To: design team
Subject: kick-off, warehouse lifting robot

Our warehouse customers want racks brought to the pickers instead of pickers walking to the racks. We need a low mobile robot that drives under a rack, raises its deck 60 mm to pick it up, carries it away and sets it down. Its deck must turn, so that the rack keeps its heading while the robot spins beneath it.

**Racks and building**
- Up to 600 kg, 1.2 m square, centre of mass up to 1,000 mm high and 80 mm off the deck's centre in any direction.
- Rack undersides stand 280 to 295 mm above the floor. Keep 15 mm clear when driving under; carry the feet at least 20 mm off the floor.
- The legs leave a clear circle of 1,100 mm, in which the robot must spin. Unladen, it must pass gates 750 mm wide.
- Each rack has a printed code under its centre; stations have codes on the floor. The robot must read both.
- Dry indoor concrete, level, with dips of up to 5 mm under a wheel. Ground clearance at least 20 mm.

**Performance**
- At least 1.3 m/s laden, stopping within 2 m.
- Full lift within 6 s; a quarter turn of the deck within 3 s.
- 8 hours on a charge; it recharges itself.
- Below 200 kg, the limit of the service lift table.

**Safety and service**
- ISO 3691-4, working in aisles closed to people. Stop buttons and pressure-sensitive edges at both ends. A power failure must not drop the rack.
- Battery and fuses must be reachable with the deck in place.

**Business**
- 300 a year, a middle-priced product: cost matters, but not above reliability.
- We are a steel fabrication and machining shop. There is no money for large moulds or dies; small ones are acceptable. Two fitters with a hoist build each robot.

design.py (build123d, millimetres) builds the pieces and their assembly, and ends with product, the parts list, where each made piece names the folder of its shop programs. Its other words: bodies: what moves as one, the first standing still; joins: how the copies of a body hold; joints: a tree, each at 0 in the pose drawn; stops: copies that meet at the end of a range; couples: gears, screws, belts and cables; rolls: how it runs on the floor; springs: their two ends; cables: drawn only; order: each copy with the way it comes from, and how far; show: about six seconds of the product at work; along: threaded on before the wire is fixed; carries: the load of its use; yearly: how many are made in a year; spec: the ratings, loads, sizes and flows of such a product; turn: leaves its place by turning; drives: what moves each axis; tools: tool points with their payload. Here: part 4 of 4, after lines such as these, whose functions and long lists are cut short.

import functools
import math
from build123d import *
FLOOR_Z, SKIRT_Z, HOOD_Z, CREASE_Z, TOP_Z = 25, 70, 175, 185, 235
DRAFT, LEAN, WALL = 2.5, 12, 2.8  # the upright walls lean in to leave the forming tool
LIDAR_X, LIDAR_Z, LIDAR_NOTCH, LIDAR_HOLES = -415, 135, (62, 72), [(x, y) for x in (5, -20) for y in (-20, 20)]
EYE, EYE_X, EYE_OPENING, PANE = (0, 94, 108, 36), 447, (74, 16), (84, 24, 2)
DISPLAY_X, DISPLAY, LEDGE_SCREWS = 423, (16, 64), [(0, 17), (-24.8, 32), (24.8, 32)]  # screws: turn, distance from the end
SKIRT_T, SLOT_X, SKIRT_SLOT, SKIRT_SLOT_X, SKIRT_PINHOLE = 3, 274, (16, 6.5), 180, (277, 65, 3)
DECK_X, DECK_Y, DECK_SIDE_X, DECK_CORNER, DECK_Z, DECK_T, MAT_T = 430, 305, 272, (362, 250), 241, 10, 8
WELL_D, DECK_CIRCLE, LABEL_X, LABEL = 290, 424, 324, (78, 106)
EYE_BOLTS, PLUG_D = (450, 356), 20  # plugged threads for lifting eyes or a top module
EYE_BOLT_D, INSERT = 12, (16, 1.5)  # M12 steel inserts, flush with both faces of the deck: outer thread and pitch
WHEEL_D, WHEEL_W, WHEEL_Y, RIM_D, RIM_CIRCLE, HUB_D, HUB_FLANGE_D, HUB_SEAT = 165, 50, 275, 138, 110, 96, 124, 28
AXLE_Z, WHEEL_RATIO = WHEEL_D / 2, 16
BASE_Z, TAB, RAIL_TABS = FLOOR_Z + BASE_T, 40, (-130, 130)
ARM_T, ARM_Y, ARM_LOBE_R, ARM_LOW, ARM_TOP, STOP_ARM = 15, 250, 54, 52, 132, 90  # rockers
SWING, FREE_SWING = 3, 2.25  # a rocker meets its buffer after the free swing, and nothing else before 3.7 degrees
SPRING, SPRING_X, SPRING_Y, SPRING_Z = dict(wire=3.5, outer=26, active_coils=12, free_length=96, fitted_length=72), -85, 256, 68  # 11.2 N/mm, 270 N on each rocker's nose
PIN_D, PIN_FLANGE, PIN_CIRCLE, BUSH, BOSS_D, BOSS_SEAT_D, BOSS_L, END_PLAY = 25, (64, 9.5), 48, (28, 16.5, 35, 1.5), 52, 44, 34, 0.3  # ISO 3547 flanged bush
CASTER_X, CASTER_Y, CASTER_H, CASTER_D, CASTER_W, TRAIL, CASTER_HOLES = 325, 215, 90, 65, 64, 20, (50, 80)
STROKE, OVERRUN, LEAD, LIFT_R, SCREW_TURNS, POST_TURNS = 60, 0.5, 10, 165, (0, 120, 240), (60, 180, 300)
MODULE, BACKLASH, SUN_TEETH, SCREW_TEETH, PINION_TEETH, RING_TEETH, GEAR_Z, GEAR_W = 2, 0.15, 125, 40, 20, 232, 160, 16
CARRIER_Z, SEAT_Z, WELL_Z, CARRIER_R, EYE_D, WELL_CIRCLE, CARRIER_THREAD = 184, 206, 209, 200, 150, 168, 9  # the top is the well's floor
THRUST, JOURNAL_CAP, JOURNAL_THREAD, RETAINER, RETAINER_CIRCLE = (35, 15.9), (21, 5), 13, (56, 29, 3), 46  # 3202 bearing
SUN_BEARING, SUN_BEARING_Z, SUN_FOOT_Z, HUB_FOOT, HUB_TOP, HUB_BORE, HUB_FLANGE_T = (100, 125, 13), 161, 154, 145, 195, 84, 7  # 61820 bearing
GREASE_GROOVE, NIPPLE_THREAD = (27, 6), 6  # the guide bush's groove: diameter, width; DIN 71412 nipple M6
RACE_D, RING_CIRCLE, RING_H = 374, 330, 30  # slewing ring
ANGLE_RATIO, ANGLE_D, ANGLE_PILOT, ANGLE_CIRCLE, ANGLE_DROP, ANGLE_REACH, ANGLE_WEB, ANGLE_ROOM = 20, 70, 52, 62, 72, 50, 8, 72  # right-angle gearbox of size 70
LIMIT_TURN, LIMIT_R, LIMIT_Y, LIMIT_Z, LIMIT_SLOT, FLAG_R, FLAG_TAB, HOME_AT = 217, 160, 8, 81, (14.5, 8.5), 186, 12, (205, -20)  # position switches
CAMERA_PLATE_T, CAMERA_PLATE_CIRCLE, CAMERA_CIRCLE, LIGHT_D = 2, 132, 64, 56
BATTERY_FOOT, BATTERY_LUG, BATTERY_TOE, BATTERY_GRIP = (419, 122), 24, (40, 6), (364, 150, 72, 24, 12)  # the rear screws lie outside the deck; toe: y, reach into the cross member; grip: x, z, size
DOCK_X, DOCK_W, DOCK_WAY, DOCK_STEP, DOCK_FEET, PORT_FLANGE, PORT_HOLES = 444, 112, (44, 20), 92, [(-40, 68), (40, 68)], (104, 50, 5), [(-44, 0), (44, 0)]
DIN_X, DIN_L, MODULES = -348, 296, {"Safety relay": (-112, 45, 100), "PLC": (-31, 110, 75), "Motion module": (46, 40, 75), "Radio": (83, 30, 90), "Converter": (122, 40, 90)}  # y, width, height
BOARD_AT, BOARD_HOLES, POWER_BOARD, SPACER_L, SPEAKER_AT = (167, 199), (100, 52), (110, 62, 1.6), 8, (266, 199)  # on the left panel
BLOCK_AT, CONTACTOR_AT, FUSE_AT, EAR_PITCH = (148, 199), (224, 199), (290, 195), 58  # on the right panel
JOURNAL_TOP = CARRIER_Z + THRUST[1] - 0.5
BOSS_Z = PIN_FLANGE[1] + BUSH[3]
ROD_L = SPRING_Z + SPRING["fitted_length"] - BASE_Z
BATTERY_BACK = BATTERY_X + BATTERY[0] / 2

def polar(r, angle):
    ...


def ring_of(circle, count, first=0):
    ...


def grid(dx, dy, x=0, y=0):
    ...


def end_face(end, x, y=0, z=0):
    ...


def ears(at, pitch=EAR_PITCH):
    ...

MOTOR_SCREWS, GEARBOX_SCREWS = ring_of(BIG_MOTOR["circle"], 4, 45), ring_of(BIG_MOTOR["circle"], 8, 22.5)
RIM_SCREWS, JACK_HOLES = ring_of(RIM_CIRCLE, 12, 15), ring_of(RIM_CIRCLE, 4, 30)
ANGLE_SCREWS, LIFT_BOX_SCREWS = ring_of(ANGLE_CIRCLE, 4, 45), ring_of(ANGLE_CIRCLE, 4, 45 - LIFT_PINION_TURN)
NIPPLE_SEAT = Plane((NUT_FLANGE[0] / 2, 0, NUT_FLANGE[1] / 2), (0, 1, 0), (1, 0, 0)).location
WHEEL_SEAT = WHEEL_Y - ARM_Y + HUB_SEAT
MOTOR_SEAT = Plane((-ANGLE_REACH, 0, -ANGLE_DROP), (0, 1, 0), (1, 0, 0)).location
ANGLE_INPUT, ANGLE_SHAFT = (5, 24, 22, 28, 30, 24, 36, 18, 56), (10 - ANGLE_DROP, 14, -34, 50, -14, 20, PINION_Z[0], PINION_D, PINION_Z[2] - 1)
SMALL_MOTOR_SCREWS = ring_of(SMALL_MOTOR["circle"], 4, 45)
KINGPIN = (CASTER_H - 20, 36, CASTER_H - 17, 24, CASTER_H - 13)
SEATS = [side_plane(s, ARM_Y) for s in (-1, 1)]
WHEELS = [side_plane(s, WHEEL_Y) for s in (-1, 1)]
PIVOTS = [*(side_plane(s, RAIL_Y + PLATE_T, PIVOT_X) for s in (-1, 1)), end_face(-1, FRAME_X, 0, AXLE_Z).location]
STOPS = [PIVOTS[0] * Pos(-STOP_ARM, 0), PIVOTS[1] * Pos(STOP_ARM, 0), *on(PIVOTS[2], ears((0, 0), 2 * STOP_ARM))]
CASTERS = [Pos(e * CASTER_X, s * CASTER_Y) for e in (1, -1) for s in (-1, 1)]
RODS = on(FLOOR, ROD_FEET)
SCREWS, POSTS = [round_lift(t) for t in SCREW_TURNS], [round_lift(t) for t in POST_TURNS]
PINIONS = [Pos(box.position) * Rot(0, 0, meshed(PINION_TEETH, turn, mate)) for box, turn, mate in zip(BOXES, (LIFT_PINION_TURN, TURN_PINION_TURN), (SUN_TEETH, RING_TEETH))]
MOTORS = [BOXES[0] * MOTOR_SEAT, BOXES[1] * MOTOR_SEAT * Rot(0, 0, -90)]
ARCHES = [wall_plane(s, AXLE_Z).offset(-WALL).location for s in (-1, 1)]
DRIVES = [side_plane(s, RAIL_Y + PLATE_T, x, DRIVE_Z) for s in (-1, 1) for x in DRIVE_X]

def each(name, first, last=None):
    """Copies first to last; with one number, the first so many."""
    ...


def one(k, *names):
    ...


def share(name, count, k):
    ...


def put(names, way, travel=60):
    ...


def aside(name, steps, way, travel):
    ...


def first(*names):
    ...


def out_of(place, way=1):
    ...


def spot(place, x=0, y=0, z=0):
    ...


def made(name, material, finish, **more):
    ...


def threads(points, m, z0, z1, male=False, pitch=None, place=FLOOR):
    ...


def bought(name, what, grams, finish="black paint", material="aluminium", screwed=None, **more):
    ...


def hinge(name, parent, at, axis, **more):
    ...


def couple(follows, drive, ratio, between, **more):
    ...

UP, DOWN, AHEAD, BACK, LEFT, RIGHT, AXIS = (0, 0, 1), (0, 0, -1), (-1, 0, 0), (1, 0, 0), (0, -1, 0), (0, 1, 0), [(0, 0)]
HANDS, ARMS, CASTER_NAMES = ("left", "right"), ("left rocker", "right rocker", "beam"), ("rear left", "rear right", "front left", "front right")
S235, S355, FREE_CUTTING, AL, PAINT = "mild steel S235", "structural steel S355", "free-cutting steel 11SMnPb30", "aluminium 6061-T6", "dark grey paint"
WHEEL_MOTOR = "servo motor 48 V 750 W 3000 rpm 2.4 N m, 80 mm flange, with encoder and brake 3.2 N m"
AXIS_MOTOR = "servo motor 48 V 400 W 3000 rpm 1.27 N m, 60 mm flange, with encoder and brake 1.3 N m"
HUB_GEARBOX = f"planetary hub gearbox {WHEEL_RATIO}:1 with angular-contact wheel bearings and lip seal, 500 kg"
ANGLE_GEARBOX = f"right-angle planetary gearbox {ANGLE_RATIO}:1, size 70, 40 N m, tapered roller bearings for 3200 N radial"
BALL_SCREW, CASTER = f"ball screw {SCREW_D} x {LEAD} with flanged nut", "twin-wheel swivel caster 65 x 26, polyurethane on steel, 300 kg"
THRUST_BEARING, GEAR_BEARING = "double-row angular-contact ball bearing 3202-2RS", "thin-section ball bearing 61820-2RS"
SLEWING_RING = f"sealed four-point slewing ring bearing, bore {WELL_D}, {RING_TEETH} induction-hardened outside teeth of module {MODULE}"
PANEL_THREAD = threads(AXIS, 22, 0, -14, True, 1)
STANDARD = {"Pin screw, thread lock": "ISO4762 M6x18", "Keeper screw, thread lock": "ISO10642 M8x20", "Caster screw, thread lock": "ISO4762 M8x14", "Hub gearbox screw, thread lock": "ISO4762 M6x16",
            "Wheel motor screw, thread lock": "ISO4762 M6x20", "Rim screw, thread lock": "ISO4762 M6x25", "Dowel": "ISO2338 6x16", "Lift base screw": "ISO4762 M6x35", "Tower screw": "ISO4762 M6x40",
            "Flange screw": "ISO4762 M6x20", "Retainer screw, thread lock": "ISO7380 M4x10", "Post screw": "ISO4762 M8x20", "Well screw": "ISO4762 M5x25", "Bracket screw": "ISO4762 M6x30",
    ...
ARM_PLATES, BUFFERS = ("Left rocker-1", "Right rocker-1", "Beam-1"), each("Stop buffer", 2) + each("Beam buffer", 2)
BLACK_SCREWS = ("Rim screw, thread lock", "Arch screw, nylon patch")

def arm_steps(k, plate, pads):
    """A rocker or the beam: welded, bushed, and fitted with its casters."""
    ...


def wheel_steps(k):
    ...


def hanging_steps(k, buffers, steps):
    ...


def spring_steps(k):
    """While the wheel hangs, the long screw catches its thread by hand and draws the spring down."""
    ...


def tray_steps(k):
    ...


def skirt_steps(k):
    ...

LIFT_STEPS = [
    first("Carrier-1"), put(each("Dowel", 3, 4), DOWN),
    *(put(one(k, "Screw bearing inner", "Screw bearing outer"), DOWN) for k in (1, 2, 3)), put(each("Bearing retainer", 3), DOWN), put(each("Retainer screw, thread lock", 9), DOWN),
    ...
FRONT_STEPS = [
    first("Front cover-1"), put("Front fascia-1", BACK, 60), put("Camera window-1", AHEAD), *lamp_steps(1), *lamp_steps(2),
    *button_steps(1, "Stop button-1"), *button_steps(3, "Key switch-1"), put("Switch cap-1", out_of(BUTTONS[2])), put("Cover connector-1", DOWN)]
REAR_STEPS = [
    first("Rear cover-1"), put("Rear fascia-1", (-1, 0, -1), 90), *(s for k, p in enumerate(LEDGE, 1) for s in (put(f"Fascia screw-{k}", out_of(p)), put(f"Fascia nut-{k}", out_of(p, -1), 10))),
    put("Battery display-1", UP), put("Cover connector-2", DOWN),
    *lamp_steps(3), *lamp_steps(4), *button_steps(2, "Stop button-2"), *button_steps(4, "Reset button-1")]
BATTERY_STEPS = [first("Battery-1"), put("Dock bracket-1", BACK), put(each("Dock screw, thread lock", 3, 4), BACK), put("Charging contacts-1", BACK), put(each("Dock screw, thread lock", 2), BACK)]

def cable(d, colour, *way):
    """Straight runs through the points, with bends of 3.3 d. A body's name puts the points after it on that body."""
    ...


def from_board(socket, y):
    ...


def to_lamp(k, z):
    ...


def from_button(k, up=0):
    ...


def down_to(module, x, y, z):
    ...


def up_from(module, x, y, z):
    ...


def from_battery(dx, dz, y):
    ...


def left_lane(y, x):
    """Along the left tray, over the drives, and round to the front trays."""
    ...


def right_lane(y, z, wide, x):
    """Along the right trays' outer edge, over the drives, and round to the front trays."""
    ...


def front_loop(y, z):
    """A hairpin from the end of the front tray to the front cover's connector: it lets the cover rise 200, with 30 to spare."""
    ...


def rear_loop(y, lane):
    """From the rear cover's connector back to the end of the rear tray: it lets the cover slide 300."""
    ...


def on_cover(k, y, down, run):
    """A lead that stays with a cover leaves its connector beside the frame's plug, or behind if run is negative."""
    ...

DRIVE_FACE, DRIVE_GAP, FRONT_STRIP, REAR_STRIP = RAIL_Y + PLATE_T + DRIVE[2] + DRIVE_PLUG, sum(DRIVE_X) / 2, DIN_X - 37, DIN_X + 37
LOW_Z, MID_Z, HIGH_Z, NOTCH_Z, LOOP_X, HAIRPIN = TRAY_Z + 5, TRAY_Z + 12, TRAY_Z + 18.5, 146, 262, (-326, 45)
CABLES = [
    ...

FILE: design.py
    # 24 V: to the key and back, converter, board
    cable(3.5, "red", (FUSE_AT[0] - 12, 260, FUSE_AT[1] - 17), (262, 260, FUSE_AT[1] - 17), (245, 276, MID_Z + 5), (215, 271, MID_Z - 2), *right_lane(267, 154, 265, -295), (-315, 245, MID_Z), *front_loop(215, 150)),
    cable(3.5, "red", *up_from("Converter", REAR_STRIP + 3, 138, 145), (-301, 165, 145), (-301, 208, 149), *front_loop(208, 154.5)),
    cable(3.5, "black", *from_battery(20, 6, 282), (262, 282, MID_Z + 4), (215, 278, MID_Z + 3), *right_lane(267, 159, 260, -291), (-291, 195, LOW_Z), (-291, 165, LOW_Z), (-291, 140, MID_Z), *down_to("Converter", REAR_STRIP - 2, 124, MID_Z)),
    cable(6, "grey", *from_board("supply", -259), (65, -241, LOW_Z), *left_lane(-241, -268), (-268, 110, HIGH_Z), *down_to("Converter", REAR_STRIP, 110, HIGH_Z)),
    cable(6, "grey", *from_board("controls", -256), (35, -248, LOW_Z), *left_lane(-248, -275), (-275, -70, HIGH_Z), *down_to("PLC", REAR_STRIP, -52, HIGH_Z)),
    cable(4, "grey", *from_board("speaker", -250), (SPEAKER_AT[0] - 22, -242, 185)),
    # To the front cover's connector, and from there to its lamps, key and stop button
    *(cable(4, "grey", *from_board(socket, y), (x, y, LOW_Z), (ahead, lane, LOW_Z), *left_lane(lane, turn), (turn, end, HIGH_Z), *front_loop(end, z))
      for socket, x, y, ahead, lane, turn, end, z in (("lamp 1", 155, -247, 125, -231, -257, 184, HIGH_Z), ("lamp 2", 170, -252, 85, -235.5, -262, 177, 164))),
    cable(4.5, "yellow", *up_from("Safety relay", REAR_STRIP, -103, MID_Z), (-275.5, -103, MID_Z), (-275.5, -50, LOW_Z), (-275.5, 125, LOW_Z), (-275.5, 170, 164), *front_loop(170, 159.5)),
    *(cable(3.5, colour, *from_button(3, up), *on_cover(1, y, down, -20)[::-1]) for colour, up, y, down in (("red", 5, 16, 4), ("yellow", 0, 11, 11), ("red", -5, 6, 18))),
    cable(4, "grey", *on_cover(1, -10, 10, -14)[:1], *to_lamp(2, HOOD_Z - WALL - 10)),
    cable(4, "grey", *on_cover(1, -15, 3, 270), *to_lamp(1, HOOD_Z - WALL - 3)),
    cable(4, "yellow", *on_cover(1, -10, 3, 245), (-340, -160, 155), *from_button(1)[::-1]),
    # To the rear cover's connector, and from there to its lamps, buttons and gauge
    *(cable(4, "grey", *rear_loop(y, lane), (x, lane, LOW_Z), *from_board(socket, lane)[::-1]) for socket, x, y, lane in (("lamp 3", 185, -274, -252), ("lamp 4", 200, -269, -247))),
    cable(3, "violet", *rear_loop(-279, -257), (100, -257, LOW_Z), *left_lane(-254, -281), (-281, -74, HIGH_Z), *down_to("PLC", REAR_STRIP, -74, HIGH_Z)),
    cable(5, "yellow", *rear_loop(-285, -262), (100, -262, LOW_Z), *left_lane(-259.5, -286), (-286, -150, HIGH_Z), *down_to("Safety relay", REAR_STRIP, -120, HIGH_Z)),
    cable(4, "yellow", *on_cover(2, -11, 18, 200), (322, -245, 200), *from_button(4)[::-1]),
    cable(4, "yellow", *on_cover(2, -11, 4, 200), (318, -250, 228), (318, 205, 228), *from_button(2)[::-1]),
    cable(4, "grey", *on_cover(2, -16.5, 4, 204), (324, -252, 228), (324, 150, 228), *to_lamp(4, 160)),
    cable(3, "violet", *on_cover(2, -11, 11, 200), (330, -240, 215), (350, -165, 188), (365, -150, 186), (400, -60, 186), (418, -50, 186), (DISPLAY_X, -42, 169), (DISPLAY_X, -20, 169), (DISPLAY_X, -20, CREASE_Z - 4)),
    cable(4, "grey", *on_cover(2, -16.5, 18, 204), (335, -245, 185), *to_lamp(3, 170)),
    # Controls, sensors and bumpers
    cable(4, "grey", *up_from("PLC", FRONT_STRIP, -68, 148), *down_to("Safety relay", FRONT_STRIP, -96, 148)),
    cable(4, "grey", *up_from("PLC", FRONT_STRIP, -6, 130), *down_to("Motion module", FRONT_STRIP, 38, 130)),
    cable(4, "grey", *up_from("Motion module", FRONT_STRIP, 54.5, 142), *down_to("Radio", FRONT_STRIP, 88, 142)),
    cable(4, "blue", *up_from("PLC", FRONT_STRIP, 2, 124), *down_to("Motion module", FRONT_STRIP, 31, 124)),
    cable(4, "blue", *up_from("Motion module", REAR_STRIP, 60, 138), *down_to("Radio", REAR_STRIP, 90, 138)),
    cable(5, "blue", spot(Pos(LIDAR_X, 0, LIDAR_Z), 36, 6, 22), (-360, 6, 157), (-360, 36, 132), *down_to("Motion module", FRONT_STRIP, 48, 128)),
    cable(4, "yellow", spot(Pos(LIDAR_X, 0, LIDAR_Z), 36, -6, 22), (-360, -6, 157), (-360, -85, 157), *down_to("Safety relay", FRONT_STRIP, -112, 157)),
    cable(4.5, "blue", (-418, 45, EYE[1]), (-418, 61, EYE[1]), (-418, 61, 135), *down_to("Motion module", FRONT_STRIP, 61, 135)),
    cable(3, "yellow", (-SLOT_X - 6, -311, 48.5), (-256, -311, 48.5), (-256, -287, 156), (REAR_STRIP - 3, -235, 156), *down_to("Safety relay", REAR_STRIP - 3, -131, 156)),
    cable(3, "yellow", (SLOT_X + 6, -311, 48.5), (255, -311, 48.5), (255, -285, 164), (215, -268, MID_Z), (170, -267, LOW_Z), *left_lane(-265, -291), (-291, -154, HIGH_Z), *down_to("Safety relay", REAR_STRIP - 1, -126, HIGH_Z)),
]

product = {
    "name": "Warehouse lifting mobile robot",
    "yearly": 300,

    "pieces": {k: v for piece in (
        made("Base plate", S355, PAINT), made("Side rail", S355, PAINT), made("Bulkhead", S355, PAINT), made("Cross member", S355, PAINT),
        made("Left rocker", S355, PAINT), made("Right rocker", S355, PAINT), made("Beam", S355, PAINT), made("Caster pad", S355, PAINT), made("Pivot boss", S355, PAINT),
        made("Motor pan", S355, PAINT), made("Spring lug", S355, PAINT), made("Spring rod", FREE_CUTTING, "zinc steel"), made("Rocker spring", "spring steel", "zinc steel"), made("Rear panel", S235, "zinc steel"),
        made("Stop pin", S355, PAINT), made("Cable tray", S235, "zinc steel"), made("Lift guard", S235, "black paint"), made("Guard clip", S235, "black paint"),
        made("Camera stand", S235, "zinc steel"), made("Cable hanger", S235, "zinc steel"), made("Cable anchor", S235, "zinc steel"), made("Dock bracket", S235, "zinc steel"),
        made("Pivot pin", "alloy steel 42CrMo4", "blackened steel"), made("Keeper", FREE_CUTTING, "zinc steel"), made("Journal cap", FREE_CUTTING, "zinc steel"),
        made("Rim", "steel C45", "black paint"), made("Tyre", "TPU", "#d9701a rubber"),
        made("Lift base", AL, "aluminium"), made("Tower", AL, "aluminium"), made("Guide bush", "phosphor bronze", "bronze"), made("Guide post", "alloy steel 42CrMo4", "steel"),
        made("Carrier", AL, "black paint", threads=threads([polar(*HOME_AT)], 8, 0, SEAT_Z - CARRIER_Z, pitch=1)),
        made("Gear hub", AL, "aluminium"), made("Gearbox bracket", AL, "aluminium"), made("Bearing retainer", S235, "zinc steel"),
        made("Central gear", "alloy steel 42CrMo4", "blackened steel"), made("Screw gear", "case-hardening steel 16MnCr5", "steel"), made("Pinion", "case-hardening steel 16MnCr5", "steel"),
        made("Camera plate", S235, "black paint"), made("Switch bracket", S235, "zinc steel"), made("Switch flag", S235, "zinc steel"), made("Sensor bracket", S235, "black paint"),
        made("Deck", AL, "black paint", threads=threads(grid(*EYE_BOLTS), INSERT[0], 0, DECK_T, pitch=INSERT[1])), made("Deck mat", "rubber NBR", "#3c3b39 rubber"), made("Rating plate", "aluminium 5052-H32", "white paint"),
        made("Side bracket", S235, "zinc steel"), made("Skirt", "aluminium 5052-H32", "aluminium"), made("Skirt clip", "aluminium 5052-H32", "aluminium"), made("Cover post", AL, "aluminium"),
        made("Front cover", "ABS", "white plastic"), made("Rear cover", "ABS", "white plastic"), made("Front fascia", "ABS", "#26282b plastic"), made("Rear fascia", "ABS", "#26282b plastic"),
        made("Wheel arch", "ABS", "black plastic"), made("Lamp window", "PC", "white plastic"), made("Camera window", "acrylic", "#55585a plastic"),
        made("Distribution board", "FR4", "green plastic"), made("Lamp board", "FR4", "white plastic"),
        *({name: {"bought": what, **({"finish": "blackened steel"} if name in BLACK_SCREWS else {})}} for name, what in STANDARD.items()),
        bought("Pivot bush", "PTFE-lined wrapped bronze flanged bush ISO 3547 25 x 28 x 16.5, runs dry", 22, "bronze", "bronze"),
        bought("Lift buffer", "polyurethane buffer ring 33 x 25 x 3, 92 Shore A", 1, "black plastic", "polyurethane"), bought("Stop buffer", "polyurethane rubber buffer sleeve 40 x 28 x 24, 92 Shore A", 19, "black rubber", "polyurethane rubber"),
        bought("Beam buffer", "polyurethane rubber spring sleeve 52 x 28 x 24, 80 Shore A", 43, "black rubber", "polyurethane rubber"),
        bought("Caster mount", CASTER, 450, "zinc steel", "steel"), bought("Caster fork", CASTER, 300, "zinc steel", "steel"), bought("Caster wheel", CASTER, 450, "black plastic", "polyurethane"),
        bought("Wheel motor", WHEEL_MOTOR, 2300), bought("Wheel motor rotor", WHEEL_MOTOR, 800, "steel", "steel"),
        bought("Hub gearbox spindle", HUB_GEARBOX, 1700, material="steel", screwed=threads(GEARBOX_SCREWS, 6, ARM_T, ARM_T + 10)), bought("Hub gearbox input", HUB_GEARBOX, 160, "steel", "steel"),
        bought("Hub gearbox output", HUB_GEARBOX, 1900, material="steel", screwed=threads(RIM_SCREWS, 6, WHEEL_SEAT, WHEEL_SEAT - 14)),
        bought("Axis motor", AXIS_MOTOR, 1250), bought("Axis motor rotor", AXIS_MOTOR, 400, "steel", "steel"),
        bought("Angle gearbox", ANGLE_GEARBOX, 1750, "aluminium", screwed=threads(ANGLE_SCREWS, 5, 0, -10) + threads(SMALL_MOTOR_SCREWS, 4, 0, 12, place=MOTOR_SEAT)),
        bought("Angle gearbox input", ANGLE_GEARBOX, 110, "steel", "steel"), bought("Angle gearbox output", ANGLE_GEARBOX, 420, "steel", "steel", threads(AXIS, 5, ANGLE_SHAFT[-1], ANGLE_SHAFT[-1] - 11)),
        bought("Ball screw", BALL_SCREW, 350, "steel", "steel", threads(AXIS, 6, JOURNAL_TOP, JOURNAL_TOP - JOURNAL_THREAD)),
        bought("Ball nut", BALL_SCREW, 380, "steel", "steel", threads(AXIS, 6, 0, -NIPPLE_THREAD, place=NIPPLE_SEAT)),
        bought("Screw bearing inner", THRUST_BEARING, 20, "steel", "steel"), bought("Screw bearing outer", THRUST_BEARING, 46, "steel", "steel"),
        bought("Gear bearing inner", GEAR_BEARING, 110, "steel", "steel"), bought("Gear bearing outer", GEAR_BEARING, 200, "steel", "steel"),
        bought("Grease nipple", "grease nipple DIN 71412 A M6", 3, "zinc steel", "steel", threads(AXIS, 6, 0, 0.5 - NIPPLE_THREAD, True)),
        bought("Hub circlip", "circlip DIN 471 100 x 3", 40, "blackened steel", "spring steel", flexible=True), bought("Gear circlip", "snap ring circlip SB 125 x 2.5", 28, "blackened steel", "spring steel", flexible=True),
        bought("Key", "parallel key DIN 6885 A 5 x 5 x 16", 3, "steel", "steel"), bought("Pinion key", "parallel key DIN 6885 A 5 x 5 x 25", 5, "steel", "steel"),
        bought("End washer", "shaft end washer 22 x 5.3 x 2", 6, "steel", "steel"),
        bought("Slewing ring inner", SLEWING_RING, 9500, "blackened steel", "steel"),
        bought("Slewing ring outer", SLEWING_RING, 12500, "blackened steel", "steel", threads(ring_of(DECK_CIRCLE, 8), 10, DECK_Z - SEAT_Z, DECK_Z - SEAT_Z - 20)),
        bought("Rack camera", "code reading camera with ring light 24 V 4 W", 180, "#c87a48 paint", screwed=threads(ring_of(CAMERA_CIRCLE, 4, 45), 3, 0, -8)),
        bought("Floor camera", "code reading camera with light 24 V 4 W, field 120 x 80 at 100 mm", 160),
        bought("Proximity switch", "inductive proximity switch M8x1 24 V, range 2.5 mm", 15, "steel", "steel", threads(AXIS, 8, 0, -45, True, 1)),
        bought("Battery", "LiFePO4 battery 51.2 V 30 Ah in a steel case, with protection board, thermistors and a switched charging port fused at 40 A", 13500, "#2a4f8f paint", "steel",
               threads(DOCK_FEET, 5, 0, -8, place=end_face(1, BATTERY_BACK).location)),
        bought("Servo drive", "servo drive 48 V 20 A, 60 A peak, with CANopen, two-channel safe torque off, encoder output and 24 V brake terminals", 350),
        bought("Mounting rail", "DIN rail 35 x 7.5", 99, "zinc steel", "steel"), bought("PLC", "PLC 24 V 8 W with Ethernet and CAN", 450, "#4a4d52 plastic", "PC"),
        bought("End bracket", "snap-on end bracket for DIN rail 35, 6 wide, with steel claw", 7, "grey plastic", "PA6"),
        bought("Motion module", "motion and navigation module 24 V 6 W with inertial unit", 200, "#4a4d52 plastic", "PC"),
        bought("Safety relay", "configurable two-channel safety relay 24 V 3 W for stop buttons, safety edges and scanner, with delayed outputs and speed monitor", 300, "yellow plastic", "PC"), bought("Radio", "Wi-Fi client and Ethernet switch 24 V 4 W", 220, "#4a4d52 plastic", "PC"),
        bought("Contactor", "DC contactor 100 A with precharge, mirror contact and suppressed 24 V coil", 300, "black plastic", "PA6"), bought("Main fuse", "fuse holder with fuses 80 A and 10 A, 80 V", 90, "black plastic", "PA6"),
        bought("Speaker", "voice speaker 24 V 3 W", 90, "black plastic", "ABS"), bought("Converter", "DC-DC converter 48 V to 24 V 150 W for the mounting rail", 380, "aluminium"),
        bought("Distribution block", "two-pole power distribution block 160 A with cover and branch fuses 50 A, 50 A and 15 A, 80 V", 180, "#4a4d52 plastic", "PA6"),
        bought("Brake chopper", "braking chopper 62 V with aluminium-clad resistor 2.5 ohm 100 W, thermal cut-out and short-circuit monitor on a fault contact", 400, "aluminium"),
        bought("Cover connector", "latching 16-pole connector 60 V 10 A with self-adhesive base", 35, "black plastic", "PA6"),
        bought("Lead grommet", "split strain-relief rubber grommet 40 x 14 for three cables", 4, "black rubber", "rubber EPDM"),
        bought("Rail grommet", "flanged rubber edge grommet for a notch 48 x 30", 3, "black rubber", "rubber EPDM"), bought("Bulkhead grommet", "flanged rubber grommet 66 x 32", 5, "black rubber", "rubber EPDM"),
        bought("Deck insert", "key-locking threaded insert M12, M16x1.5 outside, 10 long", 7, "steel", "steel", threads(AXIS, INSERT[0], 0, DECK_T, True, INSERT[1]) + threads(AXIS, EYE_BOLT_D, 0, DECK_T)),
        bought("Deck plug", "rubber blanking plug for a 12 mm hole", 5, "#3c3b39 rubber", "rubber EPDM"),
        bought("Board spacer", "spacer 6 x 3.2 x 8", 1, "brass", "brass"),
        bought("Lidar", "2D navigation and obstacle lidar scanner 24 V 4 W, 270 degrees, with two field outputs and Ethernet", 220, "black plastic", "PC", threads(LIDAR_HOLES, 4, 0, 8)),
        bought("Obstacle camera", "depth camera 24 V 3 W", 110, screwed=threads(ears((0, 0), 45), 4, 0, 8)),
        bought("Bumper", "self-adhesive rubber safety edge 22 x 15 with switch strip", 230, "black rubber", "rubber EPDM"),
        bought("Stop button", "emergency stop button 22 mm, two break contacts", 35, "red plastic", "PA6", PANEL_THREAD),
        bought("Key switch", "main switch 22 mm 60 V 10 A with key, three positions: off, run, brakes released", 40, "steel", "steel", PANEL_THREAD), bought("Switch cap", "rubber dust cap 25 mm with tab", 4, "black rubber", "rubber EPDM"),
        bought("Reset button", "flush push button 22 mm 24 V", 25, "black plastic", "PA6", PANEL_THREAD), bought("Panel nut", "panel nut M22x1", 6, "steel", "steel", threads(AXIS, 22, 0, 4, pitch=1)),
        bought("Charging contacts", "charging contact block 60 V 30 A, two copper plates in an insulator", 160, "black plastic", "PA6"),
        bought("Battery display", "self-adhesive battery gauge 24 V 0.5 W with CAN", 25, "black plastic", "ABS"),
    ) for k, v in piece.items()},
    "bodies": {
        "frame": ["Base plate-1"],
        **{f"{hand} rocker": [f"{hand.title()} rocker-1", *one(k, "Pivot boss", "Pivot bush", "Spring lug", "Caster pad", "Caster mount", "Hub gearbox spindle", "Wheel motor"), f"Pivot bush-{k + 3}",
                              *share("Caster screw, thread lock", 4, k), *share("Hub gearbox screw, thread lock", 8, k), *share("Wheel motor screw, thread lock", 4, k)] for k, hand in enumerate(HANDS, 1)},
        **{f"{hand} wheel": [*one(k, "Hub gearbox output", "Rim", "Tyre"), *share("Rim screw, thread lock", 12, k)] for k, hand in enumerate(HANDS, 1)},
        **{f"{hand} rotor": one(k, "Wheel motor rotor", "Hub gearbox input") for k, hand in enumerate(HANDS, 1)},
        "beam": ["Beam-1", "Pivot boss-3", "Pivot bush-3", "Pivot bush-6", *each("Caster pad", 3, 4), *each("Caster mount", 3, 4), *each("Caster screw, thread lock", 9, 16)],
        **{f"{name} swivel": [f"Caster fork-{k}"] for k, name in enumerate(CASTER_NAMES, 1)},
        **{f"{name} caster": [f"Caster wheel-{k}"] for k, name in enumerate(CASTER_NAMES, 1)},
        "carrier": [*one(1, "Carrier", "Gear hub", "Gear bearing inner", "Hub circlip", "Gearbox bracket", "Slewing ring inner", "Camera plate", "Rack camera", "Switch flag"),
                    *each("Keeper", 4, 6), *each("Keeper screw, thread lock", 4, 6), *each("Dowel", 3, 4), *each("Screw bearing outer", 3), *each("Bearing retainer", 3), *each("Retainer screw, thread lock", 9),
                    *each("Guide post", 3), *each("Post screw", 3), *each("Well screw", 8), *each("Bracket screw", 2), *each("Angle gearbox", 2), *each("Angle gearbox screw", 8),
                    *each("Axis motor", 2), *each("Axis motor screw", 8), *each("Ring screw", 12), *each("Rack camera screw, thread lock", 4), *each("Camera plate screw, thread lock", 4),
                    "Lift guard-1", *each("Guard clip", 3), *each("Guard screw", 3), *each("Lift buffer", 6), "Cable hanger-1", *each("Hanger screw, thread lock", 2), *each("Lead grommet", 2),
                    "Proximity switch-3", "Switch nut-5", *each("Sensor screw, thread lock", 5, 6)],
        **{f"screw {k}": one(k, "Ball screw", "Key", "Screw gear", "Screw bearing inner", "Journal cap", "Journal screw, thread lock") for k in (1, 2, 3)},
        "central gear": one(1, "Central gear", "Gear bearing outer", "Gear circlip"),
        **{f"{name} pinion": one(k, "Angle gearbox output", "Pinion", "Pinion key", "End washer", "Pinion screw, thread lock") for k, name in enumerate(("lift", "turn"), 1)},
        **{f"{name} rotor": one(k, "Axis motor rotor", "Angle gearbox input") for k, name in enumerate(("lift", "turn"), 1)},
        "deck": [*one(1, "Slewing ring outer", "Deck", "Deck mat", "Rating plate"), *each("Deck screw, thread lock", 8), *each("Deck insert", 4), *each("Deck plug", 4)],
    },
    "joins": [
        # MIG fillet welds on the frame, the rockers and the beam, plug welds on the stop pins; TIG on the skirts and the guard
        *(["Base plate-1", part, "weld"] for part in ("Side rail-1", "Side rail-2", "Bulkhead-1", "Cross member-1", *each("Motor pan", 2))),
        *([rail, part, "weld"] for rail in each("Side rail", 2) for part in ("Bulkhead-1", "Cross member-1")),
        *([arm, f"Pivot boss-{k}", "weld"] for k, arm in enumerate(ARM_PLATES, 1)),
        *([arm, f"Caster pad-{k}", "weld"] for k, arm in enumerate((*ARM_PLATES, "Beam-1"), 1)),
        *([f"{hand.title()} rocker-1", f"Spring lug-{k}", "weld"] for k, hand in enumerate(HANDS, 1)),
        *(join for k, (plate, buffer) in enumerate(zip(each("Side rail", 2) + ["Bulkhead-1"] * 2, BUFFERS), 1) for join in ([plate, f"Stop pin-{k}", "weld"], [buffer, f"Stop pin-{k}", "glue"])),
        *([f"Skirt-{(k + 1) // 2}", f"Skirt clip-{k}", "weld"] for k in (1, 2, 3, 4)),
        *(["Lift guard-1", name, "weld"] for name in each("Guard clip", 3)),
        *([f"Lift buffer-{k + j}", f"Guide post-{k}", "glue"] for k in (1, 2, 3) for j in (0, 3)),
        *([f"Lead grommet-{k}", sheet, "snap"] for k, sheet in enumerate(["Cable hanger-1"] * 2 + each("Cable anchor", 2), 1)), ["Cover connector-1", "Front cover-1", "glue"], ["Cover connector-2", "Rear cover-1", "glue"],
        *([f"Pivot bush-{k + j}", f"Pivot boss-{k}", "press"] for k in (1, 2, 3) for j in (0, 3)),
        *([f"Dowel-{k}", "Lift base-1" if k < 3 else "Carrier-1", "press"] for k in (1, 2, 3, 4)),
        ["Gear bearing outer-1", "Central gear-1", "press"], ["Hub circlip-1", "Gear hub-1", "snap"], ["Gear circlip-1", "Central gear-1", "snap"],
        *([*one(k, "Tyre", "Rim"), "overmould"] for k in (1, 2)), *([*one(k, "Bumper", "Skirt"), "glue"] for k in (1, 2)),
        *([name, "Mounting rail-1", "snap"] for name in one(1, *MODULES) + each("End bracket", 2)),
        *([*one(k, "Rail grommet", "Side rail"), "glue"] for k in (1, 2)), ["Bulkhead grommet-1", "Bulkhead-1", "glue"], *([*one(k, "Deck plug", "Deck insert"), "press"] for k in (1, 2, 3, 4)),
        ["Deck mat-1", "Deck-1", "glue"], ["Rating plate-1", "Deck-1", "glue"], ["Front fascia-1", "Front cover-1", "glue"], ["Rear fascia-1", "Rear cover-1", "glue"],
        ["Camera window-1", "Front fascia-1", "glue"], ["Battery display-1", "Rear cover-1", "glue"], ["Switch cap-1", "Key switch-1", "press"],
        *([f"Lamp window-{k}", "Front fascia-1" if k < 3 else "Rear fascia-1", "glue"] for k in (1, 2, 3, 4)),
    ],
    "joints": [
        # A level floor keeps the rockers and the beam at 0; they swing to their stops over a sill or a dip.
        *(hinge(name, "frame", spot(p, z=BOSS_Z + BOSS_L / 2), (0, 1, 0) if k < 2 else BACK, range=[-SWING, SWING]) for k, (name, p) in enumerate(zip(ARMS, PIVOTS))),
        *(hinge(f"{hand} wheel", f"{hand} rocker", spot(p, z=WHEEL_W / 2), LEFT) for hand, p in zip(HANDS, WHEELS)),
        *(hinge(f"{hand} rotor", f"{hand} rocker", spot(p), LEFT) for hand, p in zip(HANDS, SEATS)),
        *(hinge(f"{name} swivel", ARMS[min(k, 2)], spot(p, z=KINGPIN[-1]), UP) for k, (name, p) in enumerate(zip(CASTER_NAMES, CASTERS))),
        *(hinge(f"{name} caster", f"{name} swivel", spot(p, TRAIL, 0, CASTER_D / 2), LEFT) for name, p in zip(CASTER_NAMES, CASTERS)),
        {"name": "lift", "type": "slide", "on": "frame", "moves": "carrier", "at": [0, 0, CARRIER_Z], "axis": UP, "range": [0, STROKE]},
        *(hinge(f"screw {k}", "carrier", spot(p, z=CARRIER_Z + THRUST[1] / 2), UP) for k, p in enumerate(SCREWS, 1)),
        hinge("central gear", "carrier", [0, 0, SUN_BEARING_Z + SUN_BEARING[2] / 2], UP),
        *(hinge(f"{name} pinion", "carrier", spot(p), UP) for name, p in zip(("lift", "turn"), PINIONS)),
        *(hinge(f"{name} rotor", "carrier", spot(p), out_of(p)) for name, p in zip(("lift", "turn"), MOTORS)),
        {**hinge("turn", "carrier", [0, 0, SEAT_Z + RING_H / 2], UP), "moves": "deck"},
    ],
    "stops": [
        *({"joint": name, "at": s * SWING, "between": [arm, buffer]} for name, arm, buffer in zip(ARMS, ARM_PLATES, BUFFERS) for s in (-1, 1)),
        # The encoder slows the lift to a creep and a switch ends its range; the buffers lie OVERRUN past that
        {"joint": "lift", "at": 0, "between": ["Lift buffer-1", "Guide bush-1"]}, {"joint": "lift", "at": STROKE, "between": ["Lift buffer-4", "Guide bush-1"]},
    ],
    "springs": [{"copy": f"Rocker spring-{k}", "from": [arm, spot(p, z=SPRING_Z)], "to": ["frame", spot(p, z=BASE_Z + ROD_L)]} for k, (arm, p) in enumerate(zip(ARMS, RODS), 1)],
    "couples": [
        *(couple(f"{hand} rotor", f"{hand} wheel", -WHEEL_RATIO, one(k, "Hub gearbox input", "Hub gearbox output"), unit=True) for k, hand in enumerate(HANDS, 1)),
        couple("screw 1", "lift", 360 / LEAD, one(1, "Ball screw", "Ball nut"), unit=True),
        couple("central gear", "screw 1", -SCREW_TEETH / SUN_TEETH, one(1, "Central gear", "Screw gear")),
        *(couple(f"screw {k}", "central gear", -SUN_TEETH / SCREW_TEETH, [f"Screw gear-{k}", "Central gear-1"]) for k in (2, 3)),
        couple("lift pinion", "central gear", -SUN_TEETH / PINION_TEETH, one(1, "Pinion", "Central gear")),
        couple("turn pinion", "turn", -RING_TEETH / PINION_TEETH, ["Pinion-2", "Slewing ring outer-1"]),
        *(couple(f"{name} rotor", f"{name} pinion", ANGLE_RATIO, one(k, "Angle gearbox input", "Angle gearbox output"), unit=True) for k, name in enumerate(("lift", "turn"), 1)),
    ],
    # The drives' current limits keep lift and turn within their gearboxes' 40 N m, below what the motors could give. The wheels start at 0.5 m/s2 and stop at 1.
    "drives": [
        *({"joint": f"{hand} wheel", "by": one(k, "Wheel motor", "Wheel motor rotor"), "rated": 35, "peak": 100, "speed": 1045, "brake": True} for k, hand in enumerate(HANDS, 1)),
        {"joint": "lift", "by": one(1, "Axis motor", "Axis motor rotor"), "rated": 9000, "peak": 18000, "speed": 12.5, "brake": True},
        {"joint": "turn", "by": one(2, "Axis motor", "Axis motor rotor"), "rated": 200, "peak": 400, "speed": 60, "brake": True},
    ],
    "tools": [{"on": "Deck-1", "at": [0, 0, DECK_Z + DECK_T], "payload_kg": 600}],
    "rolls": {"along": AHEAD, "wheels": [*([f"{hand} wheel", f"Tyre-{k}"] for k, hand in enumerate(HANDS, 1)), *([f"{name} caster", f"Caster wheel-{k}"] for k, name in enumerate(CASTER_NAMES, 1))]},
    "carries": [{"on": ["Deck mat-1"], "newtons": 5900}],
    "cables": CABLES,
    "order": [
        first("Base plate-1"), put(each("Motor pan", 2), DOWN), put(each("Side rail", 2), UP), put(["Bulkhead-1", "Cross member-1"], UP, 150), *(put(f"Stop pin-{k}", out_of(p)) for k, p in enumerate(STOPS, 1)),
        *hanging_steps(3, BUFFERS[2:], arm_steps(3, "Beam-1", (3, 4))),
        *(s for k, hand in enumerate(HANDS, 1) for s in hanging_steps(k, BUFFERS[k - 1], arm_steps(k, ARM_PLATES[k - 1], (k,)) + wheel_steps(k)) + spring_steps(k)),
        put("Rail grommet-1", LEFT, 20), put("Rail grommet-2", RIGHT, 20), put("Bulkhead grommet-1", AHEAD, 20),
        *(s for k in (1, 2, 3, 4) for s in tray_steps(k)), put("Brake chopper-1", BACK), put(each("Drive screw, thread lock", 9, 10), BACK),
        *aside("lift", LIFT_STEPS, UP, 200), put(each("Lift base screw", 4), UP),
        # The drives go in after the lift, and their leads are laid into the rails' notches and plugged in the open side bays.
        *(s for k, p in enumerate(DRIVES, 1) for s in (put(f"Servo drive-{k}", out_of(p)), put(share("Drive screw, thread lock", 2, k), out_of(p)))),
        *aside("left panel", [first("Rear panel-1"), put(["Speaker-1", *each("Board spacer", 4)], LEFT), put("Distribution board-1", LEFT), put(each("Board screw", 4) + each("Holder screw, nylon patch", 7, 8), LEFT)], LEFT, 60),
        *aside("right panel", [first("Rear panel-2"), put(one(1, "Main fuse", "Contactor", "Distribution block"), RIGHT), put(each("Holder screw, nylon patch", 6), RIGHT)], RIGHT, 60),
        *tray_steps(5), *tray_steps(6),
        put("Mounting rail-1", UP), put(each("Rail screw, thread lock", 2), UP), put(each("Side bracket", 4), UP), put(each("Foot screw, thread lock", 8), UP),
        put(one(1, *MODULES), UP, 150), put(each("End bracket", 2), UP, 150),
        *aside("sensors", [first("Sensor bracket-1"), put("Lidar-1", UP), put(each("Lidar and camera screw, nylon patch", 4), DOWN), put("Obstacle camera-1", AHEAD), put(each("Lidar and camera screw, nylon patch", 5, 6), BACK)], AHEAD, 80),
        put(each("Base screw, nylon patch", 2), UP),
        put(each("Cover post", 2), UP), put(each("Cover post screw, thread lock", 2), DOWN, 20), *skirt_steps(1), *skirt_steps(2),
        # The front cover is plugged in 200 above its place.
        *aside("front cover", FRONT_STEPS, UP, 200), put(each("Cover screw, nylon patch", 9, 10), UP),
        *(s for k, p in enumerate(ARCHES, 1) for s in (put(share("Cover screw, nylon patch", 2, k), out_of(p)), put(f"Wheel arch-{k}", out_of(p)), put(share("Arch screw, nylon patch", 2, k), out_of(p)))),
        *aside("deck", [first("Deck-1"), put(each("Deck insert", 4), UP), put("Deck mat-1", UP), put("Rating plate-1", UP), put(each("Deck plug", 4), UP)], UP, 60), put(each("Deck screw, thread lock", 8), UP),
        # The battery goes in over the skirt and under the lowered deck, sinks onto the base plate, and slides its toes into the cross member.
        {"group": "battery", "steps": BATTERY_STEPS}, {"put": ["@battery"], "path": [[BATTERY_TOE[1] + 1, 0, 0], [0, 0, SKIRT_Z - BASE_Z + 2], [240, 0, 0]]}, put(each("Foot screw, thread lock", 9, 10), UP),
        # The rear cover is plugged in 300 short of its place. It slides off under the deck after four screws, and frees both panels and the battery.
        *aside("rear cover", REAR_STEPS, BACK, 500), *(put(share("Cover screw, nylon patch", 2, k + 2), out_of(p)) for k, p in enumerate(ARCHES, 1)),
    ],
    "show": [{"move": {"roll": 400}, "seconds": 1.2}, {"move": {"lift": STROKE}, "seconds": 1.4}, {"move": {"turn": 180}, "seconds": 1.8},
             {"move": {"roll": 0}, "seconds": 1.2}, {"move": {"lift": 0}, "seconds": 1.2}],
    "spec": {"size": [950, 656, 259], "grams": 160000, "volts": 51.2, "watts": 2300, "run_hours": 8},
}
